We survey large sewers for several cities and fit out about 40 inspection vans a year. Our small-pipe crawlers sit too low to film a large sewer properly, so each van needs a tethered camera crawler for the big profiles.

1. Forty crawlers a year.
2. In round sewers of 1,200 to 1,600 mm, the lens must come within 25 mm of the pipe's middle. The operator sets its height from the surface.
3. The inspection camera must look square at the wall all the way round. The driver must also see ahead while driving and behind while reversing.
4. At least 18 m/min on the level, and 200 N of pull for the tether. It must correct its heading on a wet pipe floor.
5. Clear deposits 60 mm high between the wheels.
6. Go down an 800 mm manhole opening in one piece. No more than 55 kg, for two people.
7. Our surface unit gives 120 V DC. Drives, lamps and cameras on board share 300 W.
8. It must take our tether: 300 m long, 7 mm thick, with an aramid braid for the pull, two power cores (7 ohms in all), a screen and four pairs.
9. IP68, with 1 bar of water pressure outside.
10. The tether connection, in any direction that the tether can take, and every lifting or rope point must hold 1,000 N.
11. Crews must be able to change wheels and worn running gear without opening the sealed electronics.
12. Our street receivers must find it; they listen at 512 Hz.

---

## What the pipe and the manhole fix

On a curved floor the tyres ride 11 to 15 mm above the pipe's lowest line. The lens must therefore stand 585 mm above the tyres' footing in a 1,200 sewer and 789 mm in a 1,600 one. I plan loads with 50 kg, or 490 N.

| Choice | Taken | Alternative | Why it loses |
|---|---|---|---|
| Lens height | parallel arms that fold forward | fixed mast | With the lens at 793 the lamp's top is at 902, more than the 800 mm opening |
| | | single swinging arm | It tips the camera by the arm's full 80° |
| Drive | two motors in a high sealed body, chains down to the axles | motors in line across the carriage | Two 128 mm motors need 256 mm; the tyres leave 167 between them |
| | | gears in a sealed trunk | Worn parts would lie in a sealed space |
| Guard over the camera | turns with the camera, with one long window | fixed, perforated all round | Its bars would cross the picture at every turn |

So there is a sealed tractor on top of an open carriage. Two M8 screws from below hold the tractor to the carriage's keel, so it comes off once its chains are opened.

## Wheels and chains

Tyres of 260 mm put the axles at 130 and leave 72 mm under the carriage. Wheelbase is 438 and track 252.

Each side has a 100 W gearmotor of 10 N·m. Bevels of 16:24 and a chain of 18:30 give 10 × 1.5 × 1.67 × 0.88 = 22 N·m, so 22/0.13 = 169 N a side and 338 N in all. The wheels turn at 148°/s, which is 20 m/min.

A second chain ties front and rear axle together. If the wheel at its far end takes a side's whole peak of 26 N·m, this chain carries 26/0.0274 = 950 N, against a working load of 1,900 N.

The 12 mm stub that leaves the tractor is the most highly stressed shaft: about 290 MPa at peak under its bevel wheel's key seat, with 20 N·m of bending and 16 of torque on a 9.5 mm core. It needs cold-drawn bar. That alone doesn't show its life: 20 N·m make 238 MPa of bending, which reverses at every turn, and the key seat's notch adds to it. Fatigue must be worked out, and the stub thickened if it falls short.

Steering is by skidding. Four tyres that scrub sideways resist with about 490 × 0.219 = 107 N·m times the friction, while their grip lengthwise gives at most 490 × 0.126 = 62 N·m times the same friction. So the crawler turns only while its wheels also slip.

## Raising nine kilograms

Arms of 278 mm that swing 80° lower the lens by 278 × (1 − cos 80°) = 230 mm, from 793 to 563. A screw ram between them pushes about 2π × 1.1/0.003 × 0.35 = 800 N. Its lever is 25 mm upright and 82 mm folded. Folded, the head with its allowance for extra instruments needs 9 × 9.81 × 0.274 = 24 N·m, and the ram gives 66. The Tr12 × 3 screw locks itself, so no brake is needed.

## Looking all round

The camera pod pans 135° each way in a fork, and the fork rotates endlessly on a 12-way slip ring. The guard's window leaves the lens's centre line free from 22° to 135° of pan. Rotating the fork carries that view round the wall.

The scoop at the tip hides what lies straight ahead, so a driving camera sits under the guard. A rear camera sits above the tether socket.

Rotation has 1.7 N·m; a kilogram 50 mm off the axis needs 0.5. Pan has 0.5 N·m; 0.3 kg at the pod's face needs less than 0.1. Drag from the O-rings comes on top and must be measured.

## Keeping water out

Wheel bearings lie between lip seals that face the water. Each stub has a lip seal and an O-ring, and the tractor's lid has a cord seal. Tractor, camera and ram are filled with nitrogen. The camera can's thinnest wall is 3.2 mm, so 1 bar gives 0.1 × 65/3.2 = 2 MPa. The joints decide, not the walls.

## Materials and processes for forty a year

No casting die or mould pays at this volume, so nearly everything is cut from plate, bar and sheet.

| Pieces | Material | Process and what it asks |
|---|---|---|
| Carriage plates | stainless 304, 3 and 5 mm | laser-cut, end plates rolled, then welded; a tab and slot locate the cross plate |
| Keel, towers, head cheeks, shelves | aluminium 6061-T6 | milled from plate; flat outlines |
| Tractor housing, lid | 6061-T6 | milled; stub seats bored in line |
| Axles, sprockets | stainless 303 | turned; teeth and key seats milled |
| Stub shafts, tail fork | stainless 316 | turned; milled |
| Rims, hubs, camera housings | 6061-T6 | turned |
| Lift arms | aluminium 5052-H32, 4 mm | laser-cut and bent; bush seats reamed afterwards |
| Chain guards | aluminium 5052-H32, 2 mm | laser-cut and bent; corners welded |
| Guard | stainless 304, 1.5 mm | perforated flat, rolled, welded |
| Scoop | PA12 | printed; free curves |
| Chain shoes, rubbing blocks | acetal | milled |
| Cardan link, plug fork, barrel | phosphor bronze | milled or turned; link and fork run against stainless |

Bought parts include tyres, chains, bearings, seals, gearmotors, bevels, cameras, slip ring, connectors and the isolated 36 V converter.

## Leads through moving joints

The tether's braid is wedged and potted round a cone in the plug, so contacts carry no pull. A lead runs through the hollow cardan joint to the tractor. The head's lead climbs inside the front arm, and the ram's lead has a loop for its swing. The 512 Hz transmitter sits outside on the right flank, because the aluminium body would screen it.

## Building and servicing

1. Fit the main board, stubs and motors in the tractor; plug in the lid's leads and close it.
2. Weld each carriage half, then fit bearings, axles and tie chain.
3. Bolt keel and halves under the tractor; close the drop chains, set their shoes and screw their guards on.
4. Add the lift, the leak-tested camera, lamp, plug and wheels.

One M8 screw frees a wheel. Chains open at a link; a drop chain's guard comes off first.

## Check against the brief

1. **Forty a year:** met; no piece made for it needs a casting die or mould.
2. **Lens height:** met for the axis on which the lens turns, while the crawler runs along the pipe's lowest line; 563 to 793 covers 585 to 789. Turned square to the wall, the lens's front stands 23.5 mm off the axis on which it turns, so only 1.5 of the 25 mm is left. In a 1,200 sewer it is 821 mm ahead of the crawler's middle, where a heading 0.1° off uses that up. For the lens itself it therefore isn't shown; the camera must sit deeper in its pod.
3. **Views:** met by three cameras. The inspection camera itself can't look straight ahead, and the rear camera looks along the tether, which must be kept taut when reversing.
4. **Speed:** met, 20 m/min. **Pull:** to be tested; the motors give 338 N, but 200 N needs friction of 200/490 = 0.41. If a wet floor gives less, tyres with more grip must make it up. **Heading:** to be tested; the crawler turns only with slipping wheels. With the lift up, a snagged tether may lift the nose from about 290 N (an estimate), so the main board stops the wheels on tilt.
5. **Clearance:** met, 72 mm.
6. **Manhole:** met with the lift folded, hung nose down; √(337² + 672²) = 752 mm. It hangs tilted from its tether, so the crew must guide it through. To keep them from leaning over the shaft, the rope eye must move to the carriage's tail, level with the folded crawler's centre of gravity; it then hangs plumb from a rope. Below, the scoop lands before the wheels, so how to set the crawler level without standing it on its camera, and how to unhook the rope from above, have to be tried. **Mass:** to be weighed. The first estimate was 45 kg; the pieces add up to about 50.
7. **Supply:** met for what drives, lamps and cameras share; the converter's output is limited to 8 A × 36 V = 288 W. With its own losses it draws about 97 × 3.3 = 320 W from the tether, for which the surface unit must give 120 × 3.3 = 396 W. Can yours? Full drive and lifting together would need (7.2 + 0.85) × 36 = 290 W before any lamp, so they can't run together at their limits. Even without the lift, full drive and the 12 V side take 259 + 36 = 295 W, so the main board must be programmed to hold the drives back.
8. **Tether:** met; its 7 mm pass the bend sleeve's 7.4, its cores, screen and pairs take 11 of the plug's 12 ways, and at 3.3 A it drops 23 V and leaves 97, where the converter needs 72.
9. **IP68 at 1 bar:** to be tested on every housing.
10. **1,000 N:** met at the lowering studs for a pull straight up, with 33 MPa in the neck. **Tether:** to be tested within the joint's stops; at 60° to the side an ear of 5 mm on the tail fork would see about 200 MPa, with almost no margin. The ears are therefore 7 mm thick, for 200 × (5/7)² = 102 MPa there and 200/sin 60° × (5/7)² = 118 MPa even at 90°, and have pivot screws 2 mm longer than the lift's. Missed beyond the stops, where a pull square to the plug puts 1,000 × 0.208/0.0125 = 17 kN on the stop pins. The stops must open until the plug can follow every pull; the angles, their room above the new rope eye and the strength that longer slots leave in the ears have to be worked out. **Rope eye:** met only for a pull straight up with the lift upright. Folded, the ram must hold 1,000 × 0.274/0.082 = 3,340 N, which is to be tested. A level pull with the lift upright would put 1,000 × 0.278/0.025 = 11 kN on the ram, so that is missed. At the tail the eye spares the ram, but an M8 eye bolt isn't rated for 1,000 N square to its shank. A stronger eye and its seat must be reckoned for 1,000 N every way. **Steel rope from the tether's grip:** not shown; it ends in a slot in the 3 mm tail plate, whose edge has to be worked out for that load.
11. **Service:** met for wheels, chains, sprockets and axle bearings. Missed for the stub shafts' bearings, which lie inside the tractor's seals. May a workshop change those, with a leak test afterwards?
12. **Locating:** to be tested in the street.

The open chains will wear in grit. That is the price of changing them without breaking a seal. Above its box each drop chain runs 37 mm from the knob that holds its shoe, so a guard on three screws covers it there. The shoe's slot in it, 12 mm high, may still let a fingertip in; a strip that moves with the shoe must close it. From above, a gap of 13 mm stays open between shelf and shoe, and grows to 20 mm, up to the guard, once the shoe is moved back; a finger can then reach the chain: missed. The shelf must reach 20 mm further back there, inside the guard, which still leaves 10 mm to the chain. From below, a hand can still reach the tie chains and the lower ends of the drop chains: missed. Guards there must unscrew too, and a shape that drains and doesn't pack with grit has to be worked out. Until then, hands stay away from the chains while the tether is plugged in.

The model that follows doesn't yet have the eye at the tail, the wider stops, the longer shelves, the lower guards, the slot strips or the deeper camera seat. Next:

1. Work out and draw the eye, stops, shelves, lower guards, slot strips and camera seat, reckon the stubs' fatigue and the tail plate's slot, and pull-test eye and joint; release waits for all of these.
2. Get the answers on the surface unit's 396 W and on the stub bearings; only the tractor housing and the stubs' shafts, carriers and caps wait for the second.

design.py (build123d, millimetres) builds the pieces and their assembly, and ends with product, the parts list, where each made piece names the folder of its shop programs. Its other words: bodies: what moves as one, the first standing still; joins: how the copies of a body hold; joints: a tree, each at 0 in the pose drawn; stops: copies that meet at the end of a range; loops: pins that close a linkage; couples: gears, screws, belts and cables; rolls: how it runs on the floor; cables: drawn only; order: each copy with the way it comes from, and how far; show: about six seconds of the product at work; along: threaded on before the wire is fixed; yearly: how many are made in a year; spec: the ratings, loads, sizes and flows of such a product; drives: what moves each axis; tools: tool points with their payload. Part 1 of 4:

FILE: design.py
"""Sewer inspection crawler on a large-profile carriage. Forward is -y, the crawler's left is +x."""
from functools import cache
from math import acos, asin, atan, atan2, cos, degrees, dist, hypot, pi, radians, sin, tan

from build123d import *


# ---------------------------------------------------------------- standard parts
PITCH = {2: 0.4, 2.5: 0.45, 3: 0.5, 4: 0.7, 5: 0.8, 6: 1, 8: 1.25}
CLEAR = {2: 2.4, 2.5: 2.9, 3: 3.4, 4: 4.5, 5: 5.5, 6: 6.6, 8: 9}
CAP_D = {2: 3.8, 2.5: 4.5, 3: 5.5, 4: 7, 5: 8.5, 6: 10, 8: 13}
BUTTON = {2.5: (4.7, 1.4), 3: (5.7, 1.65), 4: (7.6, 2.2), 5: (9.5, 2.75), 6: (10.5, 3.3)}
SUNK = 2.24  # ISO 10642 head, in thread diameters
BEARINGS = {6004: (20, 27, 42, 12), 6001: (12, 17.1, 28, 8), 3200: (10, 17.7, 30, 14), 6805: (25, 28.8, 37, 7), 6803: (17, 19.9, 26, 5), 6800: (10, 12.9, 19, 5)}
SEAT_PRESS, JOURNAL = 0.012, 0.005  # pressed bearing seats in aluminium are M7; journals are k6, this much over in radius
SEAT_SLIDE = 0.01  # the seats of stub and pinion bearings are H7: their outer rings carry a standing load, and slide in after the inner rings are pressed on
PIN_PRESS, END_FLOAT = 0.02, 0.4  # dowel holes are reamed under size; the floating bearing of a welded box takes up its tolerance
FINE = 1.5  # pitch of the gland, connector and housing threads
GLAND_D, GLAND_H = 12, 22
GROOVE_W, GROOVE_H = 2.7, 1.5  # for O-rings of 2 mm cord
GASKET, GASKET_SET = 1, 0.85
BOARD_T = 1.6

# ---------------------------------------------------------------- carriage: two like halves, one turned about z
AXLE_Y, AXLE_Z = 219, 130
PLATE, END_T = 5, 3
CORE_X, BOX_X, CROSS_Y = 21, 75, 60
CHEEK_X, BOX_OUT = CORE_X + PLATE, BOX_X + PLATE
NOSE_R, NOSE_LEAN, NOSE_Z, NOSE_LIP = 58, 12.5, 292, 8
NOSE_SLOT_X, NOSE_SLOT_W, NOSE_SLOT_UP, NOSE_SLOT_LOW = 2, 8, (63, 125), (8, -50)
CHEEK_TOP, NOTCH_Z, NOTCH_Y, ARCH_Z, BOX_TOP, CROSS_TOP, CROSS_LOW = 312, 252, (-100, 55), 228, 273, 318, 178
TAB_Z = (268, 298)
PILOT_D, FLANGE_PCD = 48, 62
KEEL_BOLTS = [(-112, 250), (112, 250)]
KEEL_SCREWS = [(-158, 280), (158, 280), (-50, 240)]
WEIGHT_SCREW = (-40, 283)
STAYS = [(-224, 234), (-259, 106)]
KEEL_END, KEEL_LOW, KEEL_BORE = 170, 232, 50
HOLD_Y, DOWEL_Y = 132, 115

# ---------------------------------------------------------------- axles and wheels (x from the middle plane)
AXLE_D, AXLE_HEAD, AXLE_END, AXLE_KEY = 20, 3.5, 137, 6
BEARING_X, HUB_X, SEAL_W, TRACK_L = (30, 80), (22, 100), 7, 9
HUB_D, FLANGE_D = 80, 76
AXLE_KEYS = [(12.5, 14), (125, 20)]  # middle and length
TYRE_X, TYRE_R, TREAD_BLOCKS = 126, 130, 30
BEAD_R, BEAD_Z, RIM_R, RIM_Z, DRUM_R = 50.5, 32, 62, 35, 46.5  # rim 2.50-4, with its standard flange of 11.5
RIM_HUB, RIM_PCD, RIM_WEB, VALVE_Z, VALVE_ANGLE = (-14, 12), 62, 5, 20, 215
CHAIN_P, ROLLER_D, CHAIN_IN, LINK_H, TOOTH_W = 9.525, 6.35, 5.72, 8.2, 5.2  # ISO 606 chain 06B
GAP_SEAT_R, GAP_FLANK_R, GAP_ANGLE, TOOTH_TIP = 3.25, 25, 130, 1.8  # ISO 606 tooth gap, and the tip above the pitch circle
RELIEF_W, RELIEF_H = 1.2, 4.5  # ISO 606 side relief, which leads the teeth in between the chain's plates
TIE_X, DROP_X = 10.5, 57
TIE_TEETH, DROP_TEETH, DRIVE_TEETH = 18, 30, 18
DROP_HUB, DROP_PIN_X = (BEARING_X[0] + BEARINGS[6004][3] + TRACK_L, BEARING_X[1] - TRACK_L), 65
IDLER_Y, IDLER_R, IDLER_BORE, IDLER_L = -168, 12, 16, 19  # roller on each tie chain

# ---------------------------------------------------------------- tractor
STUB_Y, STUB_Z, STUB_D, STUB_END = 177, 383, 12, 70
BELLY_Z, CHIN_Z, SEAM_Z, DECK_Z, BONNET_Z = 330, 349, 410, 420, 416
WAIST_X, WAIST_Y, END_X, END_Y, BELLY_Y = 55, 110, 37, 213, 150
BAY_X, BAY_Y, BAY_Z, GEAR_X, GEAR_Y, GEAR_Z = 42, 98, 338, 26, 204, 357
CORD_OFF = 2.7
LID_SCREWS = [(s * x, y) for s in (1, -1) for x, y in ((33, -202), (33, -148), (50, -98), (50, -45), (50, 18), (33, 148), (33, 202))]
CARRIER_BORE, CARRIER_D, CARRIER_PCD, CARRIER_T, CARRIER_H = 36, 54, 45, 6, 10
BEVEL_M, BEVEL_TEETH, BEVEL_FACE, BEVEL_SEAT, PINION_BACK = 2, (16, 24), 9, -2, 41
PINION_GRUB_Z = PINION_BACK - 4
STUB_KEYS = [(12, 25), (58.5, 20)]
STUB_FLOAT = 0.2  # behind the outer ring in the bearing cap; the teeth's thrust holds the stub against the seal carrier
DRIVE_HUB_X, DRIVE_GRUB_X = 48, 66
MOTOR_Y, MOTOR_PCD, BRACKET_T, BRACKET_TOP, BRACKET_X = 133, 35, 16, 403, 20.5
BRACKET_HOLES, BRACKET_DOWELS = [[(s * BRACKET_X, 4.5), (-s * BRACKET_X, 11.5)] for s in (1, -1)]  # across, and from the motor's flange
MAIN_BOARD, MAIN_POST = (80, 186), 5
MAIN_HOLES = [(s * 34, y) for s in (1, -1) for y in (-84, 0, 84)]
HEAD_SOCKET, LIFT_SOCKET, FILL_VALVE, DECK_PLUG_H = (10, 52), (-10, 180), (10, -150), 22
MAIN_PLUGS = {"tether": (31, 66), "head": (31, 42), "left": (31, 18), "lift": (-31, 66), "right": (-31, -18), "sonde": (-31, 42)}
SONDE, SONDE_HOLES, SONDE_SPIGOT, SONDE_RING = (62, 380), (-30, 30), 9, -4.5  # on the right flank, outside the metal that would screen it
CONVERTER, CONVERTER_SIZE, CONVERTER_HOLES = (31.5, -42), (20, 74, 40), (-42, 42)  # under the lid, which cools it
LID_ROOM = 4
LID_SEAT, LID_NOTCH = SEAM_Z + 4, 9
LUG_Y, LUG_T, LUG_W, LUG_Z = -12, 22, 36, (352, 408)
LUG_HOLES = [(LUG_Y + s * 11, z) for s in (1, -1) for z in (362, 388)]
SHELF_T, SHELF_HOLES, KNOB, SHOE_T = 10, [(49, 76), (49, 96)], (85, 100), 10
SHELF_Y, SHOE_X, SHOE_STEP, SHOE_HOLES, FENCE = (66, 120), (70, 100), 8, 5, (6, 4)
SHIELD_T, SHIELD_IN, SHIELD_SCREWS = 2, 40, [(80, 266), (150, 266), (230, 266)]  # guard of a drop chain, on the box plate

# ---------------------------------------------------------------- lift (y, z), upright
ARM_L, LIFT_RANGE = 278, 80
FRONT_FOOT, REAR_FOOT, RAM_FOOT, RAM_TOP = (47, 458), (138, 572), (90, 458), (122, 812)
FRONT_TOP, REAR_TOP = [(y, z + ARM_L) for y, z in (FRONT_FOOT, REAR_FOOT)]
ARM_X, ARM_T, ARM_BEND, SIDE_PLAY = 37.2, 4, 5, 0.2
FRONT_WEB, FRONT_DEPTH, FRONT_SPAN, FRONT_EAR = 32, 65, (14, ARM_L + 10), 20
REAR_WEB, REAR_DEPTH, REAR_OVER = 20, 38, 14
TOWER_X, TOWER_T, TOWER_Y, BOSS_R = 22, 10, (31, 110), 13
FOOT_Z = DECK_Z + 8
FOOT_SCREWS = [(s * 50, y) for s in (1, -1) for y in (42, 92)]
TOWER_SCREWS = (42, 70, 100)
PIVOT_D, BUSH_D, PIVOT_GRIP, PIVOT_THREAD, RAM_PIN = 10, 12, 5.5, 9.5, 10
GUARD_Z, GUARD_Y, GUARD_T = 547, (38, 66), 8
RAM_L = dist(RAM_FOOT, RAM_TOP)
RAM_SHUT = dist(RAM_FOOT, (RAM_TOP[0] - ARM_L * sin(radians(LIFT_RANGE)), RAM_TOP[1] - ARM_L * (1 - cos(radians(LIFT_RANGE)))))
STROKE = RAM_L - RAM_SHUT
RAM_D, ROD_D, SCREW_LEAD = 40, 20, 3
RAM_GLAND, RAM_MOTOR, RAM_BEARING, RAM_SEAT, RAM_JOINT, RAM_END = 24.5, 107, 120, 134, 150, 257  # along the ram
RAM_FLOOR, RAM_VALVE, LIFT_MOTOR_L, ROD_BUSH_L, WIPER = 14, RAM_JOINT + 10, 75, 15, (26, 4)
NUT_HOME, NUT_H, SCREW_END, SMALL_PCD = 138, 8, 243, 17
ROD_L = RAM_SHUT - NUT_HOME - NUT_H
BLOCK_Y, BLOCK_Z = (6, 20, 95), (750, 840)
BLOCK_SCREWS = [(36, 822), (80, 822), (84, 790)]
BLOCK_GLAND_Y, LAMP_GLAND_Y, EYE_Y, LAMP_ARM_Y = 58, 58, 83, (15, 35)

# ---------------------------------------------------------------- lamp
LAMP_Y, LAMP_W, LAMP_H, LAMP_L, LAMP_ROOM, LAMP_EYE, LAMP_ARM_T = -80, 120, 56, 40, 18, 32, 6
LAMP_Z = BLOCK_Z[1] + LAMP_ARM_T + LAMP_H / 2
LAMP_SCREWS = [(55, 0), (-55, 0), *[(s * 20, t * 23) for s in (1, -1) for t in (1, -1)]]
LAMP_BOARD_HOLES, LAMP_FEET = [(-13, 11), (13, -11)], [(-14, -30), (14, -30)]
PANE_D, PANE_T, BEZEL_T, PAD_T = 38, 3, 6, 0.5
LAMP_BOARD_Z = PAD_T - LAMP_ROOM

# ---------------------------------------------------------------- head (f: distance ahead of y = 0)
HEAD_Z, CAMERA_UP = 782, 11
NECK_PCD, NECK_SPIGOT, CONE_F, CAN_F, BULKHEAD_F, BULKHEAD_FACE, GUARD_F = 58, 44, 70, 235, 444, 449, 450
CAN_R, CAN_IN, CONE_TAIL_R, CONE_SCREW, JOINT_SCREW, JOINT_RING = 65, 61, 38, 12, 6.5, 15
MOUTH_STEP, CAN_MOUTH, CONE_MOUTH = 0.7, 10, 20  # the bores are wider where screws cross them, so that the O-rings pass the holes untouched
PORT_F, PORT_ANGLE, PORT_FLAT, PORT_L = 372, 35, 64.2, 28
GUARD_R, GUARD_WALL, GUARD_L, GUARD_HOLE, GUARD_ROWS, GUARD_SEAM = 51, 1.5, 244, 28, 8, 247.5
GUARD_RINGS = [26 + 38 * k for k in range(6)]
GUARD_SCREW, GUARD_ANGLES = 5.5, (22.5, 112.5, 202.5, 292.5)
SIGHT_ANGLE, SIGHT_HALF, SIGHT_Z, SIGHT_R = 180, 24, (48, 230), 10  # the zoom camera's window, on the guard's right side
DISC_SCREWS = [(s * 7, t * 27) for s in (1, -1) for t in (1, -1)]
CHIN_EYE, CHIN_SEAT = (0, -51), BULKHEAD_FACE - 4  # the driving camera, under the guard
SCOOP_F, SCOOP_WALL, SCOOP_RIM, SCOOP_SCREW, SCOOP_ANGLES = 682, 3, 57, 6, (180, 225, 315, 360)
COLLAR_R, COLLAR_L = 55, 16
SCOOP_ROWS = [(14, 54, -54, 0), (38, 53, -46, 4), (68, 43, -30, 18), (96, 24, -8, 35), (113, 10, 19, 47), (121, 3, 45, 55)]  # ahead, half width, keel, widest line
BULKHEAD_BACK, BOSS_F, SPINDLE_BOSS_R, SPINDLE_F = 424, 458, 20, 448
ROTATE_TEETH, ROTATE_GEAR_F, GEAR_W = (18, 50), 408, 6  # module 1
ROTATE_GAP = sum(ROTATE_TEETH) / 2
GEAR_PLATE_F, GEAR_PLATE_T, HEAD_BOARD_F = 399, 3, 359
POSTS = [(s * 34, y) for s in (1, -1) for y in (-12, 24)]
RETAINER_R, RETAINER_WASHER = 23.5, (4.3, 12, 1)  # ISO 7093 washers reach the outer ring, and leave a driver room beside the spindle
RETAINERS = [(RETAINER_R * cos(radians(a)), RETAINER_R * sin(radians(a))) for a in (90, 210, 330)]
HEAD_PLUGS = {"trunk": (0, -12), "lamp": (-21, -12), "rotate": (20, -12), "ring": (0, 22), "home": (-44, 3), "ahead": (44, 3)}
HOME = (0, 20.5)  # magnet in the rotate wheel and Hall switch behind it
RING_HOLES, ROTATE_PCD, ROTATE_MOTOR_L = [(-9.5, 0), (9.5, 0)], 16, 74
PAN_F, PAN_POSE, PAN_RANGE = 552, 45, 135
FORK_X, FORK_D, FORK_T, FORK_R, FORK_L, FORK_FLOOR, COVER_T = 22.5, 66, 14, 24, 90, 9, 2.5
PAN_TEETH = (18, 28, 30)  # pinion, idler, wheel; module 1
IDLER_U = (PAN_TEETH[1] + PAN_TEETH[2]) / 2
PAN_MOTOR_U = IDLER_U + (PAN_TEETH[0] + PAN_TEETH[1]) / 2
WIRE_U, FORK_RING_U, PAN_PCD, FORK_SEAT = 68, 57.8, 11, 4
FORK_BOLTS = [(u, s * 19) for u in (45, 84) for s in (1, -1)]
FORK_DOWELS, FORK_BORE = [(84, 9), (42.5, -13)], 4.5
COVER_SCREWS = [(84, 0), *[(u, s * v) for u, v in ((-13, 15.5), (15, 19.5), (64, 19)) for s in (1, -1)]]
PAN_STOP_R, PAN_STOP_IN, PAN_SLOT, PAN_SLOT_W = 14, 4.3, 3.6, 3.2
POD_X, POD_Y, POD_R, POD_FACE, POD_STEP, POD_BORE = 22, 24, 36, 24, 17, 30
POD_SCREWS = [(s * 18, t * 20) for s in (1, -1) for t in (1, -1)]
RING_SCREWS, CAMERA_SCREWS, LED_R, RING_LEAD = [(13, 13), (-13, -13)], [(7, -7), (-7, 7)], 13, (13.3, 225)

# ---------------------------------------------------------------- cable joint and plug (along the plug from the swing axis)
TAIL_Z, TAIL_GLAND_Z, PITCH_Y, LINK_L, LINK_R, EAR_R, EAR_T, STOP_R, SWING = 404, 396, 260, 38, 14, 18.5, 7, 12.5, 60
EAR_X, STOP_D = LINK_R + 0.1, 6
TAIL_T, TAIL_X = 12, 35
TAIL_HOLES = [(s * 29, z) for s in (1, -1) for z in (366, 388)]
KNUCKLE, KNUCKLE_W, BACK_EYE_UP, BARREL, BARREL_D = (50, 105), 44, 29, (140, 208), 38
SLEEVE_L = 62
SOCKET_D, SOCKET_ROOM, SOCKET_SCREWS = 26, 40, [(s * 13, t * 13) for s in (1, -1) for t in (1, -1)]
ANCHOR = [(9.5, 26), (6.5, 50)]  # taper in the barrel
BARREL_SEAT_R = 17.1  # seat in the barrel's mouth for an O-ring 30 x 1.5, which seals against the plug's shoulder

X, Y, Z = Vector(1, 0, 0), Vector(0, 1, 0), Vector(0, 0, 1)


# ================================================================ drawing aids
def frame(origin, z=Z, x=None):
    """A place whose z axis points along z."""
    return Location(Plane(origin, x_dir=x, z_dir=z))


def across(x, y=0, z=0):
    """A place on the crawler's side: its own x and y are the crawler's y and z."""
    return frame((x, y, z), X, Y)


def ring(diameter, count, start=45, centre=(0, 0)):
    return [polar(diameter / 2, start + 360 * k / count, centre) for k in range(count)]


def polar(radius, angle, centre=(0, 0)):
    return centre[0] + radius * cos(radians(angle)), centre[1] + radius * sin(radians(angle))


def radial(radius, angle, z):
    """A place on a cylinder about z that looks outward."""
    return frame((*polar(radius, angle), z), (*polar(1, angle), 0), Z)


def spots(place, points):
    return [place * Pos(*p) for p in points]


def level(z, way=1):
    """A face at height z that looks up, or down; x and y keep their sense in spots of symmetric patterns."""
    return frame((0, 0, z), Z * way, X)


def outline(*corners):
    """A polygon; a third number rounds that corner."""
    with BuildSketch() as sketch:
        Polygon(*[c[:2] for c in corners], align=None)
        for c in corners:
            if len(c) > 2:
                fillet(sketch.vertices().sort_by_distance((c[0], c[1], 0))[0], c[2])
    return sketch.sketch


def half_section(*corners):
    """The section of a turned piece as (radius, z); a third number chamfers that corner."""
    points = []
    for before, c, after in zip(corners[-1:] + corners[:-1], corners, corners[1:] + corners[:1]):
        towards = lambda p: tuple(u + (v - u) * c[2] / dist(c[:2], p[:2]) for u, v in zip(c[:2], p[:2]))
        points += [towards(before), towards(after)] if len(c) > 2 else [c]
    return Plane.XZ * outline(*points)


def turn(*corners, mode=Mode.ADD):
    revolve(half_section(*corners), Axis.Z, mode=mode)


def groove(radius, z, depth=GROOVE_H, width=GROOVE_W):
    """Corners of an O-ring groove about z, in rising order; a negative depth lies in a bore."""
    return (radius, z - width / 2), (radius - depth, z - width / 2), (radius - depth, z + width / 2), (radius, z + width / 2)


def sink(places, *corners):
    """Cuts a round tool, given by its half section, down from each place."""
    tool = Solid.revolve(half_section((0, 2), (corners[0][0], 2), *corners).face(), 360, Axis.Z)
    add([place * tool for place in places], mode=Mode.SUBTRACT)


def point_of(d):
    return d / 2 / tan(radians(59))


def drill(places, d, depth, blind=False):
    sink(places, (d / 2, -depth), (0, -depth - blind * point_of(d)))


def tap(places, m, depth, pitch=None):
    """A blind tapped hole; the core hole goes three pitches deeper."""
    core, deep = m - (pitch or PITCH[m]), depth + 3 * (pitch or PITCH[m])
    sink(places, (m / 2, -depth), (core / 2, -depth), (core / 2, -deep), (0, -deep - point_of(core)))


def counterbore(places, m, head_depth, depth):
    r = CAP_D[m] / 2 + 0.5
    sink(places, (r, -head_depth), (CLEAR[m] / 2, -head_depth), (CLEAR[m] / 2, -depth), (0, -depth))


def countersink(places, m, depth, deeper=0):
    r = SUNK * m / 2 + deeper
    sink(places, (r, 0), (CLEAR[m] / 2, CLEAR[m] / 2 - r), (CLEAR[m] / 2, -depth), (0, -depth))


def key_seat(shaft_d, width, z, length):
    """DIN 6885 seat on the +y side of a shaft along z."""
    with BuildSketch(Plane((0, shaft_d / 2 - key_depth(width), z), x_dir=Z, z_dir=Y)) as seat:
        SlotOverall(length, width)
    extrude(seat.sketch, width, mode=Mode.SUBTRACT)


def key_depth(width):
    return {3: 1.8, 4: 2.5, 6: 3.5}[width]


def keyway_to(bore, width):
    return bore / 2 + width - key_depth(width) + 0.1


def keyway(bore, width):
    extrude(Pos(Z=-100) * outline((-width / 2, 0), (width / 2, 0), (width / 2, keyway_to(bore, width)), (-width / 2, keyway_to(bore, width))), 300, mode=Mode.SUBTRACT)


def pitch_radius(teeth):
    return CHAIN_P / 2 / sin(pi / teeth)


def tooth_gap(teeth):
    """ISO 606 gap about a roller's centre, open toward +x."""
    half = (GAP_ANGLE - 90 / teeth) / 2
    with BuildSketch() as sketch:
        with BuildLine():
            ThreePointArc(*[polar(GAP_SEAT_R, 180 + a) for a in (-half, 0, half)])
            flanks = [JernArc(polar(GAP_SEAT_R, 180 - s * half), polar(1, s * (90 - half)), GAP_FLANK_R, s * 10) for s in (1, -1)]
            Line(flanks[0] @ 1, flanks[1] @ 1)
        make_face()
    return sketch.sketch


def flank(teeth, module, backlash):
    """Radius and half angle along an involute flank of 20 degrees."""
    pitch, alpha = teeth * module / 2, radians(20)
    base, involute = pitch * cos(alpha), lambda a: tan(a) - a
    low, tip = max(base, pitch - 1.25 * module), pitch + module
    radii = [low + (tip - low) * f for f in (0, 0.12, 0.35, 0.65, 1)]
    return [(r, degrees((pi * module / 2 - backlash) / 2 / pitch + involute(alpha) - involute(acos(min(1, base / r))))) for r in radii]


BACKLASH = 0.08


def spur_outline(teeth):
    """Module 1, with a tooth on +x."""
    side, root, step = flank(teeth, 1, BACKLASH), teeth / 2 - 1.25, 360 / teeth
    foot = side[0][1]
    with BuildSketch() as sketch:
        with BuildLine():
            for a in [k * step for k in range(teeth)]:
                for s in (1, -1):
                    Spline(*[polar(r, a + s * half) for r, half in side])
                    if side[0][0] > root + 0.01:
                        Line(polar(root, a + s * foot), polar(side[0][0], a + s * foot))
                ThreePointArc(*[polar(side[-1][0], a + s * side[-1][1]) for s in (-1, 0, 1)])
                ThreePointArc(polar(root, a + foot), polar(root, a + step / 2), polar(root, a + step - foot))
        make_face()
    return sketch.sketch


def nose_y(radius, z):
    """Where the leaning end of the carriage, at that radius from the axle, crosses height z."""
    return AXLE_Y + (radius - (z - AXLE_Z) * sin(radians(NOSE_LEAN))) / cos(radians(NOSE_LEAN))


def tractor_plan(waist_x, waist_y, end_x, end_y, waist_r, inner_r, end_r):
    quarter = [(waist_x, waist_y, waist_r), (end_x, waist_y, inner_r), (end_x, end_y, end_r)]
    half = quarter + [(-x, y, r) for x, y, r in quarter[::-1]]
    return outline(*half, *[(-x, -y, r) for x, y, r in half])


def tractor_outline():
    return tractor_plan(WAIST_X, WAIST_Y, END_X, END_Y, 6, 11, 4)


def tractor_bay(grow=0):
    """The room inside the tractor, or a line that runs round it."""
    return tractor_plan(BAY_X + grow, BAY_Y + grow, GEAR_X + grow, GEAR_Y + grow, 9 + grow, 6 - grow, 9 + grow)


# ================================================================ carriage
IDLER_Z = round(AXLE_Z + pitch_radius(TIE_TEETH) + LINK_H / 2 + IDLER_R + 0.2, 1)


def make_cheek():
    """Core plate: the hub stands on its front leg, the chain box on its rear leg."""
    inner, legs = NOSE_R - END_T, [(s * AXLE_Y, AXLE_Z) for s in (1, -1)]
    with BuildPart() as part:
        extrude(outline((-nose_y(NOSE_R, NOSE_Z), NOSE_Z, 3), (-nose_y(NOSE_R, AXLE_Z - NOSE_R), AXLE_Z - NOSE_R, NOSE_R), (-165, AXLE_Z - NOSE_R, 20),
                        (-78, ARCH_Z, 70), (78, ARCH_Z, 70), (165, AXLE_Z - inner, 20), (nose_y(inner, AXLE_Z - inner), AXLE_Z - inner, inner),
                        (nose_y(inner, NOSE_Z), NOSE_Z), (205, NOSE_Z, 5), (195, CHEEK_TOP, 5), (NOTCH_Y[1], CHEEK_TOP, 2), (NOTCH_Y[1], NOTCH_Z, 4),
                        (NOTCH_Y[0], NOTCH_Z, 4), (NOTCH_Y[0], CHEEK_TOP, 3), (-195, CHEEK_TOP, 5), (-205, NOSE_Z, 5)), PLATE)
        face = level(PLATE)
        drill(spots(face, legs), PILOT_D + 0.2, PLATE)
        drill(spots(face, KEEL_BOLTS), CLEAR[8], PLATE)
        drill(spots(face, KEEL_SCREWS + STAYS), CLEAR[6], PLATE)
        drill(spots(face, [(-y, z) for y, z in STAYS]), 6.2, PLATE)  # for the stays' spigots
        drill(spots(face, [(-AXLE_Y, 192)]), 18, PLATE)
        drill(spots(face, [(-187, 243)]), 6.5, PLATE)
        countersink([frame((*p, 0), -Z) for leg in legs for p in ring(FLANGE_PCD, 4, 0, leg)], 5, PLATE)
        with Locations((CROSS_Y + PLATE / 2, sum(TAB_Z) / 2)):
            Box(PLATE + 0.2, TAB_Z[1] - TAB_Z[0] + 0.2, 4 * PLATE, mode=Mode.SUBTRACT)  # slot for the cross plate
        with BuildSketch():
            SlotCenterPoint((IDLER_Y, (IDLER_Z + AXLE_Z) / 2), (IDLER_Y, IDLER_Z), CLEAR[8])
        extrude(amount=PLATE, mode=Mode.SUBTRACT)  # the idler goes down this slot, which takes up 22 of the tie chain
    return part.part


END_X0 = 0.5 - CORE_X
END_RISE = (NOSE_Z - AXLE_Z - NOSE_R * sin(radians(NOSE_LEAN))) / cos(radians(NOSE_LEAN))


def make_end_plate():
    """Nose and tail of the carriage, rolled round the axle."""
    inner = NOSE_R - END_T
    up = lambda r, length: polar(length, NOSE_LEAN + 90, polar(r, NOSE_LEAN))
    with BuildPart() as part:
        with BuildSketch(Plane.XY.offset(END_X0)):
            with BuildLine():
                for r in (inner, NOSE_R):
                    ThreePointArc(polar(r, NOSE_LEAN), polar(r, -45), (0, -r))
                Polyline(up(inner, 0), up(inner, END_RISE), up(NOSE_R, END_RISE), up(NOSE_R, 0))
                Polyline((0, -inner), (-NOSE_LIP, -inner), (-NOSE_LIP, -NOSE_R), (0, -NOSE_R))
            make_face()
        extrude(amount=BOX_OUT - END_X0)
        with BuildSketch(Plane.XY.offset(NOSE_SLOT_X)):
            Polygon(up(40, NOSE_SLOT_UP[0]), up(70, NOSE_SLOT_UP[0]), up(70, NOSE_SLOT_UP[1]), up(40, NOSE_SLOT_UP[1]), align=None)
            Polygon((0, 0), polar(90, NOSE_SLOT_LOW[1]), polar(90, NOSE_SLOT_LOW[0]), align=None)
        extrude(amount=NOSE_SLOT_W / 2, both=True, mode=Mode.SUBTRACT)
    return part.part


def make_cross_plate():
    """Front wall of the chain box; its foot reaches under the arch."""
    with BuildPart() as part:
        extrude(outline((-18, CROSS_LOW, 5), (BOX_OUT, CROSS_LOW), (BOX_OUT, CROSS_TOP, 3), (CHEEK_X, CROSS_TOP), (CHEEK_X, TAB_Z[1]), (CORE_X + 0.5, TAB_Z[1]),
                        (CORE_X + 0.5, TAB_Z[0]), (CHEEK_X, TAB_Z[0]), (CHEEK_X, 214, 3), (-18, 214, 5)), PLATE)
    return part.part


def make_box_plate():
    inner, front = NOSE_R - END_T, CROSS_Y + PLATE
    with BuildPart() as part:
        extrude(outline((front, BOX_TOP), (front, CROSS_LOW), (170, AXLE_Z - inner, 30), (nose_y(inner, AXLE_Z - inner), AXLE_Z - inner, inner), (nose_y(inner, BOX_TOP), BOX_TOP)), PLATE)
        drill(spots(level(PLATE), [(AXLE_Y, AXLE_Z)]), PILOT_D + 0.2, PLATE)
        drill(spots(level(PLATE), ring(FLANGE_PCD, 4, 45, (AXLE_Y, AXLE_Z))), 5, PLATE)  # M5
        drill(spots(level(PLATE), KEEL_BOLTS[1:]), 16, PLATE)  # way for the key to the keel bolt
        drill(spots(level(PLATE), SHIELD_SCREWS), 5, PLATE)  # M5
    return part.part


def make_keel():
    """Carries the tractor and spaces the two halves of the carriage."""
    with BuildPart() as part:
        side = [(BELLY_Y, KEEL_LOW, 8), (KEEL_END, 262, 8), (KEEL_END, 300, 8), (BELLY_Y, BELLY_Z, 8)]
        extrude(outline(*side, *[(-y, z, r) for y, z, r in side[::-1]]), CORE_X, both=True)
        for face in (level(CORE_X), Rot(Y=180) * level(CORE_X)):
            tap(spots(face, KEEL_BOLTS + [WEIGHT_SCREW]), 8, 13)
            tap(spots(face, KEEL_SCREWS), 6, 12.5)
        counterbore([frame((s * HOLD_Y, KEEL_LOW, 0), -Y) for s in (1, -1)], 8, KEEL_BORE, BELLY_Z - KEEL_LOW)
        drill([frame((s * DOWEL_Y, BELLY_Z, 0), Y) for s in (1, -1)], 6.05, 11, blind=True)
    return part.part


def make_stay():
    """Welded to one cheek, and screwed to the other."""
    with BuildPart() as part:
        turn((0, -PLATE), (3, -PLATE, 0.6), (3, 0), (6, 0), (6, 2 * CORE_X, 0.4), (0, 2 * CORE_X))
        tap([level(2 * CORE_X)], 6, 13)
    return part.part


def make_idler_post():
    with BuildPart() as part:  # tapped M8
        turn((4, 0), (IDLER_BORE / 2 - 0.05, 0, 0.5), (IDLER_BORE / 2 - 0.05, IDLER_L - 2), (10, IDLER_L - 2), (10, IDLER_L, 0.5), (4, IDLER_L))
    return part.part


def make_idler_roller():
    length = IDLER_L - 2.4
    with BuildPart() as part:
        turn((IDLER_BORE / 2, 0, 0.4), (IDLER_R, 0, 0.5), (IDLER_R, length, 0.5), (IDLER_BORE / 2, length, 0.4))
    return part.part


PILOT_R, PILOT_L, SHOULDER_R, SEAT_R = PILOT_D / 2 - 0.1, CHEEK_X - HUB_X[0], 18, (BEARINGS[6004][2] - SEAT_PRESS) / 2
INNER_SEAT = BEARING_X[0] + BEARINGS[6004][3] - CHEEK_X


def make_hub():
    """Holds both bearings of the axle that has no chain box, between two lip seals."""
    top, seat = HUB_X[1] - CHEEK_X, BEARING_X[1] - CHEEK_X
    with BuildPart() as part:
        turn((SEAT_R, -PILOT_L, 0.5), (PILOT_R, -PILOT_L, 0.5), (PILOT_R, 0), (HUB_D / 2, 0, 0.5), (HUB_D / 2, top, 3), (SEAT_R, top, 0.8),
             (SEAT_R, seat), (SHOULDER_R, seat), (SHOULDER_R, INNER_SEAT), (SEAT_R, INNER_SEAT))
        tap(spots(level(0, -1), ring(FLANGE_PCD, 4, 0)), 5, 12.5)
    return part.part


def make_inner_flange():
    """Holds the chain box's inner bearing between two lip seals."""
    flange, top = 11, DROP_HUB[0] - CHEEK_X
    with BuildPart() as part:
        turn((SEAT_R, -PILOT_L, 0.5), (PILOT_R, -PILOT_L, 0.5), (PILOT_R, 0), (FLANGE_D / 2, 0, 0.5), (FLANGE_D / 2, flange, 0.5), (25, flange), (25, top, 0.5), (SEAT_R, top, 0.8),
             (SEAT_R, top - SEAL_W), (SHOULDER_R, top - SEAL_W), (SHOULDER_R, INNER_SEAT), (SEAT_R, INNER_SEAT))
        drill(spots(level(flange), ring(FLANGE_PCD, 4, 0)), 5, flange)  # M5
    return part.part


FLANGE_BORE = 9


def make_outer_flange():
    """Holds the chain box's outer bearing between two lip seals."""
    low, top = DROP_HUB[1] - BOX_OUT, HUB_X[1] - BOX_OUT
    with BuildPart() as part:
        turn((SEAT_R, low, 0.8), (PILOT_R, low, 0.5), (PILOT_R, 0), (FLANGE_D / 2, 0, 0.5), (FLANGE_D / 2, top, 0.5), (SEAT_R, top, 0.8), (SEAT_R, -END_FLOAT), (SHOULDER_R, -END_FLOAT),
             (SHOULDER_R, low + SEAL_W), (SEAT_R, low + SEAL_W))
        counterbore(spots(level(top), ring(FLANGE_PCD, 4)), 5, FLANGE_BORE, top)
    return part.part


def make_axle():
    r, slip, width = AXLE_D / 2 + JOURNAL, AXLE_D / 2 - 0.02, BEARINGS[6004][3]
    inner, outer = BEARING_X
    with BuildPart() as part:  # 6004 seats
        turn((0, 1), (13, 1, 0.5), (13, AXLE_HEAD), (r, AXLE_HEAD), (r, outer + width), (slip, outer + width + 1), (slip, AXLE_END, 1), (0, AXLE_END))
        tap([level(AXLE_END)], 8, 17)
        for middle, length in AXLE_KEYS:
            key_seat(AXLE_D, AXLE_KEY, middle, length)
        drill([radial(r, 90, DROP_PIN_X)], 6 - PIN_PRESS, AXLE_D + 1)
    return part.part


def sleeve(outer_d, length):
    with BuildPart() as part:
        turn((AXLE_D / 2 + 0.05, 0, 0.4), (outer_d / 2, 0, 0.6), (outer_d / 2, length, 0.6), (AXLE_D / 2 + 0.05, length, 0.4))
    return part.part


def make_long_spacer():
    return sleeve(26, BEARING_X[1] - BEARING_X[0] - BEARINGS[6004][3])


def make_short_spacer():
    """Track of an inner lip seal; like the seal sleeve, it goes onto the axle with sealant."""
    return sleeve(25, TRACK_L)


SLEEVE_X = BEARING_X[1] + BEARINGS[6004][3]


def make_seal_sleeve():
    return sleeve(25, TYRE_X + RIM_HUB[0] - SLEEVE_X)


HUB_R = AXLE_D / 2 + 0.02  # the sprockets slide over the bearings' journals


def toothed(teeth, x):
    tip, low, high = round(pitch_radius(teeth) + TOOTH_TIP, 1), x - TOOTH_W / 2, x + TOOTH_W / 2
    turn((0, low), (tip - RELIEF_H, low), (tip, low + RELIEF_W), (tip, high - RELIEF_W), (tip - RELIEF_H, high), (0, high))
    gaps = Sketch() + PolarLocations(pitch_radius(teeth), teeth, 90) * tooth_gap(teeth)
    extrude(Pos(Z=x) * gaps, TOOTH_W, both=True, mode=Mode.SUBTRACT)


def make_tie_sprocket():
    end = BEARING_X[0] - TRACK_L
    with BuildPart() as part:
        toothed(TIE_TEETH, TIE_X)
        turn((0, AXLE_HEAD), (17, AXLE_HEAD, 0.5), (17, end - 1.5), (13.5, end - 1.5), (13.5, end), (0, end))
        turn((0, AXLE_HEAD), (HUB_R + 0.5, AXLE_HEAD), (HUB_R, AXLE_HEAD + 0.5), (HUB_R, end), (0, end), mode=Mode.SUBTRACT)
        keyway(AXLE_D, AXLE_KEY)
    return part.part


def make_drop_sprocket():
    start, end = DROP_HUB
    with BuildPart() as part:
        toothed(DROP_TEETH, DROP_X)
        turn((0, start), (17, start, 0.5), (17, end, 0.5), (0, end))
        turn((0, start), (HUB_R + 0.5, start), (HUB_R, start + 0.5), (HUB_R, end), (0, end), mode=Mode.SUBTRACT)
        drill([radial(17, 90, DROP_PIN_X)], 6, 34)
    return part.part


def make_drive_sprocket():
    with BuildPart() as part:
        toothed(DRIVE_TEETH, DROP_X)
        turn((0, DRIVE_HUB_X), (15, DRIVE_HUB_X, 0.5), (15, STUB_END, 0.5), (0, STUB_END))
        turn((0, DRIVE_HUB_X), (STUB_D / 2 + 0.5, DRIVE_HUB_X), (STUB_D / 2, DRIVE_HUB_X + 0.5), (STUB_D / 2, STUB_END), (0, STUB_END), mode=Mode.SUBTRACT)
        keyway(STUB_D, 4)
        drill([radial(15, 0, DRIVE_GRUB_X)], 4, 12)  # M4 set screw
    return part.part


RIM_SCREWS = ring(RIM_PCD, 4, VALVE_ANGLE + 45)


def make_inner_rim():
    low, high = RIM_HUB
    with BuildPart() as part:
        turn((AXLE_D / 2, low, 0.5), (DRUM_R, low, 2), (DRUM_R, -RIM_Z, 1.5), (RIM_R, -RIM_Z, 1), (RIM_R, -BEAD_Z, 0.5), (BEAD_R, -BEAD_Z),
             (BEAD_R, 0, 0.8), (17.95, 0), (17.95, high, 0.8), (AXLE_D / 2, high, 0.5))
        keyway(AXLE_D, AXLE_KEY)
        drill(spots(level(0), RIM_SCREWS), 6, -low)  # M6
    return part.part


def make_outer_rim():
    with BuildPart() as part:
        turn((18, 0, 0.5), (BEAD_R, 0, 0.8), (BEAD_R, BEAD_Z), (RIM_R, BEAD_Z, 0.5), (RIM_R, RIM_Z, 1), (DRUM_R, RIM_Z, 2.5), (DRUM_R, RIM_WEB, 3), (18, RIM_WEB))
        drill(spots(level(RIM_WEB), RIM_SCREWS), CLEAR[6], RIM_WEB)
        drill([radial(BEAD_R, VALVE_ANGLE, VALVE_Z)], 11.5, 6)  # for the tube's bent valve TR87
    return part.part


def make_wheel_washer():
    with BuildPart() as part:
        turn((4.25, 0), (15, 0), (15, 4, 1.5), (4.25, 4))
    return part.part


def make_shelf():
    """Its two fences guide the chain shoe."""
    (front, back), (wide, high) = SHELF_Y, FENCE
    with BuildPart() as part:
        extrude(outline((40, front, 4), (122, front, 4), (122, back, 4), (40, back, 4)), SHELF_T)
        with Locations(*[(x + s * (0.15 + wide / 2), (front + back) / 2, SHELF_T + high / 2) for x, s in zip(SHOE_X, (-1, 1))]):
            Box(wide, back - front, high)
        drill(spots(level(SHELF_T), SHELF_HOLES), CLEAR[5], SHELF_T)
        drill(spots(level(SHELF_T), [KNOB]), 6, SHELF_T)  # M6
    return part.part


def chain_face(z):
    """y of the outside of the drop chain's front run at height z."""
    small, large = pitch_radius(DRIVE_TEETH), pitch_radius(DROP_TEETH)
    a = degrees(atan2(STUB_Z - AXLE_Z, STUB_Y - AXLE_Y) + acos((large - small) / hypot(STUB_Z - AXLE_Z, STUB_Y - AXLE_Y)))
    y0, z0 = polar(small + LINK_H / 2, a, (STUB_Y, STUB_Z))
    return y0 - (z - z0) * tan(radians(a))


def make_tension_shoe():
    """Bears on a drop chain. The knob passes through one of its holes and so holds it fast; the last one takes up 12 of chain, after which a cranked link comes out."""
    tip, (inner, outer), tail = round(chain_face(BELLY_Z + SHOE_T) - 0.4, 1), SHOE_X, KNOB[1] - SHOE_HOLES * SHOE_STEP
    with BuildPart() as part:
        extrude(outline((inner, tail, 4), (outer, tail, 4), (outer, 132, 8), (82, tip, 4), (47, tip, 3), (47, 133, 4), (inner, 133, 6)), SHOE_T)
        drill(spots(level(SHOE_T), [(KNOB[0], KNOB[1] - k * SHOE_STEP) for k in range(SHOE_HOLES)]), 6.2, SHOE_T)
    return part.part


def make_chain_guard():
    """Covers a drop chain above its box; the tension shoe reaches in through the slot."""
    with BuildPart() as part:
        extrude(outline((66, 259, 4), (245, 259, 4), (206.5, 420), (139.5, 420), (139.5, 341), (184, 341), (184, 329), (124, 329), (124, 318), (66, 318, 4)), SHIELD_T)
        rim = outline((141.5, 341), (141.5, 418), (204.9, 418), (234.6, 294), (236.6, 294), (206.5, 420), (139.5, 420), (139.5, 341))
        extrude(Pos(Z=-SHIELD_IN) * rim, SHIELD_IN + SHIELD_T)
        drill(spots(level(SHIELD_T), SHIELD_SCREWS), CLEAR[5], SHIELD_T)
    return part.part


def make_clamp_knob():
    with BuildPart() as part:
        turn((0, -19), (3, -19, 0.6), (3, -2.5), (2.3, -2.5), (2.3, 0), (8, 0, 0.5), (8, 14), (12, 14, 1.5), (12, 42), (14, 42, 0.5), (14, 47, 1.5), (0, 47))
    return part.part


# ================================================================ tractor
def make_tractor_housing():
    with BuildPart() as part:
        extrude(Pos(Z=BELLY_Z) * tractor_outline(), SEAM_Z - BELLY_Z)
        with Locations(*[(0, s * (BELLY_Y + 50), CHIN_Z - 15) for s in (1, -1)]):
            Box(2 * WAIST_X, 100, 30, mode=Mode.SUBTRACT)
        extrude(Pos(Z=GEAR_Z) * tractor_bay(), SEAM_Z - GEAR_Z, mode=Mode.SUBTRACT)
        with BuildSketch(Plane.XY.offset(BAY_Z)):
            RectangleRounded(2 * BAY_X, 2 * BAY_Y, 9)
        extrude(amount=GEAR_Z - BAY_Z, mode=Mode.SUBTRACT)
        with BuildSketch(Plane.XY.offset(SEAM_Z)):
            add(tractor_bay(CORD_OFF + GROOVE_W / 2))
            add(tractor_bay(CORD_OFF - GROOVE_W / 2), mode=Mode.SUBTRACT)
        extrude(amount=-GROOVE_H, mode=Mode.SUBTRACT)  # cord seal
        tap(spots(level(SEAM_Z), LID_SCREWS), 4, 8)
        tap(spots(level(SEAM_Z), FOOT_SCREWS), 5, 13.5)
        tap(spots(level(BAY_Z), MAIN_HOLES), 3, 4.8)
        tap(spots(level(GEAR_Z), [(t * x, t * (MOTOR_Y + z)) for x, z in BRACKET_HOLES for t in (1, -1)]), 5, 10.5)
        drill(spots(level(GEAR_Z), [(t * x, t * (MOTOR_Y + z)) for x, z in BRACKET_DOWELS for t in (1, -1)]), 5 - PIN_PRESS, 9, blind=True)
        for flank_of in (Location(), Rot(Z=180)):
            for y in (STUB_Y, -STUB_Y):
                stub = flank_of * across(END_X, y, STUB_Z)
                sink([stub], (CARRIER_BORE / 2 + 0.8, 0), (CARRIER_BORE / 2, -0.8), (CARRIER_BORE / 2, GEAR_X - END_X - 1), (0, GEAR_X - END_X - 1))
                tap(spots(stub, ring(CARRIER_PCD, 4)), 4, 7)
        tap([frame((s * WAIST_X, y, z), X * s) for s in (1, -1) for y, z in LUG_HOLES], 5, 8.3)
        tap([frame((x, END_Y, z), Y) for x, z in TAIL_HOLES], 5, 9.5)
        drill([frame((0, END_Y, TAIL_GLAND_Z), Y)], GLAND_D, END_Y - GEAR_Y)  # M12 x 1.5
        tap([frame((0, s * HOLD_Y, BELLY_Z), -Z) for s in (1, -1)], 8, 14)
        drill([frame((0, s * DOWEL_Y, BELLY_Z), -Z) for s in (1, -1)], 6 - PIN_PRESS, 10, blind=True)
        tap([frame((t * x, t * y, BELLY_Z), -Z) for x, y in SHELF_HOLES for t in (1, -1)], 5, 11.5)
        tap([frame((-WAIST_X, SONDE[0] + y, SONDE[1]), -X) for y in SONDE_HOLES], 3, 6)
        sink([frame((-WAIST_X, *SONDE), -X)], (SONDE_SPIGOT / 2 + 0.8, 0), (SONDE_SPIGOT / 2, -0.8), (SONDE_SPIGOT / 2, BAY_X - WAIST_X), (0, BAY_X - WAIST_X))
    return part.part

def make_lid():
    with BuildPart() as part:
        extrude(Pos(Z=SEAM_Z) * tractor_outline(), DECK_Z - SEAM_Z)
        with Locations((0, -WAIST_Y - 12 - 60, BONNET_Z + 5)):
            Box(2 * WAIST_X, 120, 10, mode=Mode.SUBTRACT)
        with BuildSketch(Plane.XY.offset(LID_SEAT)):
            for x, y in LID_SCREWS:
                SlotCenterPoint((1.2 * x, y), (x, y), LID_NOTCH)
        extrude(amount=DECK_Z - LID_SEAT, mode=Mode.SUBTRACT)  # the screws' heads lie in notches along the edge
        chamfer(part.faces().sort_by(Axis.Z)[-1].edges(), 1)
        extrude(Pos(Z=SEAM_Z) * outline((-22, 20, 7), (22, 20, 7), (22, GEAR_Y - 3, 7), (-22, GEAR_Y - 3, 7)), LID_ROOM, mode=Mode.SUBTRACT)  # way for the leads
        deck = level(DECK_Z)
        drill(spots(deck, LID_SCREWS), CLEAR[4], DECK_Z - SEAM_Z)
        drill(spots(deck, FOOT_SCREWS), CLEAR[5], DECK_Z - SEAM_Z)
        drill(spots(deck, [HEAD_SOCKET, LIFT_SOCKET]), GLAND_D, DECK_Z - SEAM_Z)  # M12 x 1.5
        drill(spots(deck, [FILL_VALVE]), 8, DECK_Z - SEAM_Z)  # M8
        tap([frame((CONVERTER[0], CONVERTER[1] + y, SEAM_Z), -Z) for y in CONVERTER_HOLES], 3, 6)
    return part.part


def carrier(*bore):
    """Bearing carrier in the tractor's flank, with a 6001 seat; bore gives what lies outside the bearing."""
    foot, spigot, seat = GEAR_X - END_X, CARRIER_BORE / 2 - 0.02, (BEARINGS[6001][2] + SEAT_SLIDE) / 2
    shoulder = foot + BEARINGS[6001][3]
    with BuildPart() as part:
        turn((seat, foot, 0.5), (spigot, foot, 0.8), *groove(spigot, -4.5), (spigot, 0), (CARRIER_D / 2, 0, 0.5), (CARRIER_D / 2, CARRIER_T, 0.6), (18, CARRIER_T), (18, CARRIER_H, 1),
             *bore, (11, shoulder + 1), (11, shoulder), (seat, shoulder))
        drill(spots(level(CARRIER_T), ring(CARRIER_PCD, 4)), CLEAR[4], CARRIER_T)
    return part.part


STUB_RING, STUB_SEAL = 1, 4


def make_seal_carrier():
    r = STUB_D / 2 + 0.1
    return carrier((11, CARRIER_H, 0.5), (11, STUB_SEAL), (r, STUB_SEAL), *groove(r, STUB_RING, -GROOVE_H)[::-1], (r, -2))  # lip seal and O-ring


def make_bearing_cap():
    return carrier((12, CARRIER_H, 1), (12, 3), (0, 3), (0, -2))


def make_stub_shaft():
    r, slip, start, shoulder = STUB_D / 2 + JOURNAL, STUB_D / 2 - 0.015, -GEAR_X - BEARINGS[6001][3], STUB_FLOAT - GEAR_X
    with BuildPart() as part:  # cold-drawn bar
        turn((0, start), (r, start, 0.6), (r, shoulder), (7.5, shoulder), (7.5, BEVEL_SEAT), (r, BEVEL_SEAT), (r, -start), (slip, 1 - start), (slip, STUB_END, 1), (0, STUB_END))
        for middle, length in STUB_KEYS:
            key_seat(STUB_D, 4, middle, length)
    return part.part


PINION_SEAT = BEARINGS[6803][2] + SEAT_SLIDE


def make_motor_bracket():
    """Holds a drive motor, and the bearing that keeps the bevel pinion's tooth load off the gearbox; two dowels fix the mesh."""
    low, high, width = GEAR_Z - STUB_Z, BRACKET_TOP - STUB_Z, BEARINGS[6803][3]
    with BuildPart() as part:
        extrude(outline((-25, low, 1), (25, low, 1), (25, high, 1), (-25, high, 1)), BRACKET_T)
        sink([level(BRACKET_T)], (PINION_SEAT / 2 + 0.4, 0), (PINION_SEAT / 2, -0.4), (PINION_SEAT / 2, -width), (12, -width), (12, -BRACKET_T), (0, -BRACKET_T))  # 6803 seat
        drill(spots(level(BRACKET_T), ring(MOTOR_PCD, 4)), CLEAR[4], BRACKET_T)
        drill([frame((-x, high, z), Y) for x, z in BRACKET_HOLES], CLEAR[5], high - low)
        drill([frame((-x, high, z), Y) for x, z in BRACKET_DOWELS], 5.02, high - low)
        drill([frame((0, high, STUB_Y - MOTOR_Y - PINION_GRUB_Z), Y)], CLEAR[3], high - low)  # way to the pinion's set screw
    return part.part


def make_main_board():
    with BuildPart() as part:
        with BuildSketch():
            RectangleRounded(*MAIN_BOARD, 6)
        extrude(amount=BOARD_T)
        drill(spots(level(BOARD_T), MAIN_HOLES), 3.2, BOARD_T)
    return part.part


LUG_BORE = 9


def make_lowering_lug():
    low, high = LUG_Z
    with BuildPart() as part:
        extrude(outline((LUG_Y - LUG_W / 2, low, 6), (LUG_Y + LUG_W / 2, low, 6), (LUG_Y + LUG_W / 2, high, 3), (LUG_Y - LUG_W / 2, high, 3)), LUG_T)
        chamfer(part.faces().sort_by(Axis.Z)[-1].edges(), 1)
        counterbore(spots(level(LUG_T), LUG_HOLES), 5, LUG_BORE, LUG_T)
        tap([frame((LUG_Y, high, LUG_T / 2), Y)], 8, 17)
    return part.part


def make_lowering_stud():
    """The lowering claw grips under its head."""
    with BuildPart() as part:
        turn((0, -15), (4, -15, 0.8), (4, -2.5), (3.1, -2.5), (3.1, 0), (10, 0, 0.5), (10, 15), (17, 21), (17, 25, 1.5), (0, 25))
        drill([radial(10, 0, 8)], 5, 20)  # for a tommy bar
    return part.part


# ================================================================ lift
def make_lift_foot():
    front, back = TOWER_Y
    with BuildPart() as part:
        extrude(Pos(Z=DECK_Z) * outline((-WAIST_X, front, 4), (WAIST_X, front, 4), (WAIST_X, back, 6), (-WAIST_X, back, 6)), FOOT_Z - DECK_Z)
        with Locations((0, front + 3, FOOT_Z)):
            Box(2 * TOWER_X - 0.1, 6, 22, align=(Align.CENTER, Align.CENTER, Align.MIN))  # splash wall that also locates the towers
        drill(spots(level(FOOT_Z), FOOT_SCREWS), CLEAR[5], FOOT_Z - DECK_Z)
        drill(spots(level(FOOT_Z), [HEAD_SOCKET]), 21, FOOT_Z - DECK_Z)
        countersink([frame((s * (TOWER_X + TOWER_T / 2), y, DECK_Z), -Z) for s in (1, -1) for y in TOWER_SCREWS], 5, FOOT_Z - DECK_Z)
    return part.part


def make_tower():
    (front, back), (y, z) = TOWER_Y, REAR_FOOT
    with BuildPart() as part:
        extrude(outline((front, FOOT_Z), (back, FOOT_Z), (back, 536, 12), (y + BOSS_R, 550, 10), (y + BOSS_R, z + BOSS_R, BOSS_R), (74, z + BOSS_R, 10), (74, 505, 20), (front, 472, 12)), TOWER_T)
        drill(spots(level(TOWER_T), [FRONT_FOOT, REAR_FOOT]), 8, TOWER_T)  # M8
        drill(spots(level(TOWER_T), [RAM_FOOT]), RAM_PIN - PIN_PRESS, TOWER_T)
        tap([frame((y, FOOT_Z, TOWER_T / 2), -Y) for y in TOWER_SCREWS], 5, 13.5)
    return part.part


def channel(web, depth, side, pivots):
    """A bent channel along y whose web lies at x = -web; side is the outline of its flanges."""
    with BuildPart() as part:
        with BuildSketch(Plane.XZ):
            add(outline((-web, -ARM_X, ARM_BEND + ARM_T), (depth - web, -ARM_X), (depth - web, ARM_T - ARM_X), (ARM_T - web, ARM_T - ARM_X, ARM_BEND),
                        (ARM_T - web, ARM_X - ARM_T, ARM_BEND), (depth - web, ARM_X - ARM_T), (depth - web, ARM_X), (-web, ARM_X, ARM_BEND + ARM_T)))
        extrude(amount=2 * ARM_L, both=True)
        extrude(outline((-web - 1, side[0][1]), *side, (-web - 1, side[-1][1])), ARM_X + 1, both=True, mode=Mode.INTERSECT)
        for points, d in pivots:
            drill(spots(level(ARM_X), points), d, 2 * ARM_X)
    return part.part


FRONT_SIDE = [(-19, FRONT_SPAN[0], 2), (-19, -FRONT_EAR, 18), (16, -FRONT_EAR, 16), (FRONT_DEPTH - FRONT_WEB, 12, 20), (FRONT_DEPTH - FRONT_WEB, ARM_L + FRONT_EAR, 24),
              (-19, ARM_L + FRONT_EAR, 7), (-19, FRONT_SPAN[1], 2)]
REAR_SIDE = [(REAR_DEPTH - REAR_WEB, -REAR_OVER, 13), (REAR_DEPTH - REAR_WEB, ARM_L + REAR_OVER, 13)]
RUB_HOLES = [(y - FRONT_FOOT[0], GUARD_Z - FRONT_FOOT[1]) for y in GUARD_Y]


def make_front_arm():
    return channel(FRONT_WEB, FRONT_DEPTH, FRONT_SIDE, [([(0, 0), (0, ARM_L)], BUSH_D), (RUB_HOLES, 4)])  # bush seats; M4


def make_rear_arm():
    return channel(REAR_WEB, REAR_DEPTH, REAR_SIDE, [([(0, 0), (0, ARM_L)], BUSH_D)])


def make_rubbing_block():
    half = (GUARD_Y[1] - GUARD_Y[0]) / 2
    with BuildPart() as part:
        with BuildSketch():
            RectangleRounded(2 * half + 24, 22, 3)
        extrude(amount=GUARD_T)
        chamfer(part.faces().sort_by(Axis.Z)[-1].edges(), 1)
        drill(spots(level(GUARD_T), [(-half, 0), (half, 0)]), CLEAR[4], GUARD_T)
    return part.part


def shoulder_screw(grip):
    r = PIVOT_D / 2 - 0.02
    with BuildPart() as part:
        turn((0, -PIVOT_THREAD), (4, -PIVOT_THREAD, 0.8), (4, -1.5), (3.2, -1.5), (3.2, 0), (r, 0), (r, grip), (9, grip), (9, grip + 5), (0, grip + 5))
        with BuildSketch(Plane.XY.offset(grip + 1.5)):
            Circle(10)
            RegularPolygon(6.5, 6, major_radius=False, mode=Mode.SUBTRACT)
        extrude(amount=4, mode=Mode.SUBTRACT)
    return part.part


def make_pivot_screw():
    return shoulder_screw(PIVOT_GRIP)


def make_joint_screw():
    """Pivot of the cable joint, whose ears are thicker than the lift's bushes."""
    return shoulder_screw(EAR_X + EAR_T - LINK_R + 0.4)


def make_head_cheek():
    (y, z), (front_y, front_z), (low, high) = REAR_TOP, FRONT_TOP, BLOCK_Z
    with BuildPart() as part:
        extrude(outline((BLOCK_Y[1], high), (BLOCK_Y[1], low), (front_y - 16, low, 3), (front_y - 16, front_z - 16, 15), (front_y + 20, front_z - 16, 15), (y + BOSS_R, 790, 20),
                        (y + BOSS_R, z + BOSS_R, BOSS_R), (104, z + BOSS_R, 8), (92, high, 8)), TOWER_T)
        drill(spots(level(TOWER_T), [FRONT_TOP, REAR_TOP]), 8, TOWER_T)  # M8
        drill(spots(level(TOWER_T), [RAM_TOP]), RAM_PIN - PIN_PRESS, TOWER_T)
        drill(spots(level(TOWER_T), BLOCK_SCREWS), CLEAR[6], TOWER_T)
    return part.part


def make_head_block():
    """Carries the camera's neck and the lamp; the leads branch inside it."""
    (front, step, back), (low, high) = BLOCK_Y, BLOCK_Z
    with BuildPart() as part:
        extrude(Plane.YZ * outline((front, low, 3), (back, low, 3), (back, high, 3), (front, high, 3)), ARM_X, both=True)
        with Locations(*[(s * ARM_X, step, HEAD_Z) for s in (1, -1)]):
            Box(2 * (ARM_X - TOWER_X), back, 2 * (high - low), align=(Align.CENTER, Align.MIN, Align.CENTER), mode=Mode.SUBTRACT)  # seats of the cheeks
        neck = frame((0, front, HEAD_Z), -Y, X)
        sink([neck], (15.8, 0), (15, -0.8), (15, -12), (12, -12), (12, -62), (0, -62))
        tap(spots(neck, ring(NECK_PCD, 4)), 5, 9.5)
        sink([frame((0, BLOCK_GLAND_Y, low), -Z)], (GLAND_D / 2, low - HEAD_Z), (0, low - HEAD_Z))  # M12 x 1.5
        sink([frame((0, LAMP_GLAND_Y, high))], (GLAND_D / 2, -11), (5.25, -11), (5.25, HEAD_Z - high), (0, HEAD_Z - high))  # M12 x 1.5
        tap(spots(level(high), [(0, y) for y in LAMP_ARM_Y]), 6, 11.5)
        tap(spots(level(high), [(0, EYE_Y)]), 8, 15)
        tap([frame((s * TOWER_X, y, z), X * s) for s in (1, -1) for y, z in BLOCK_SCREWS], 6, 11.5)
    return part.part


RAM_FLAT, RAM_THREAD, MOUNT_R = 18, 34, BEARINGS[3200][2] / 2 + 0.01
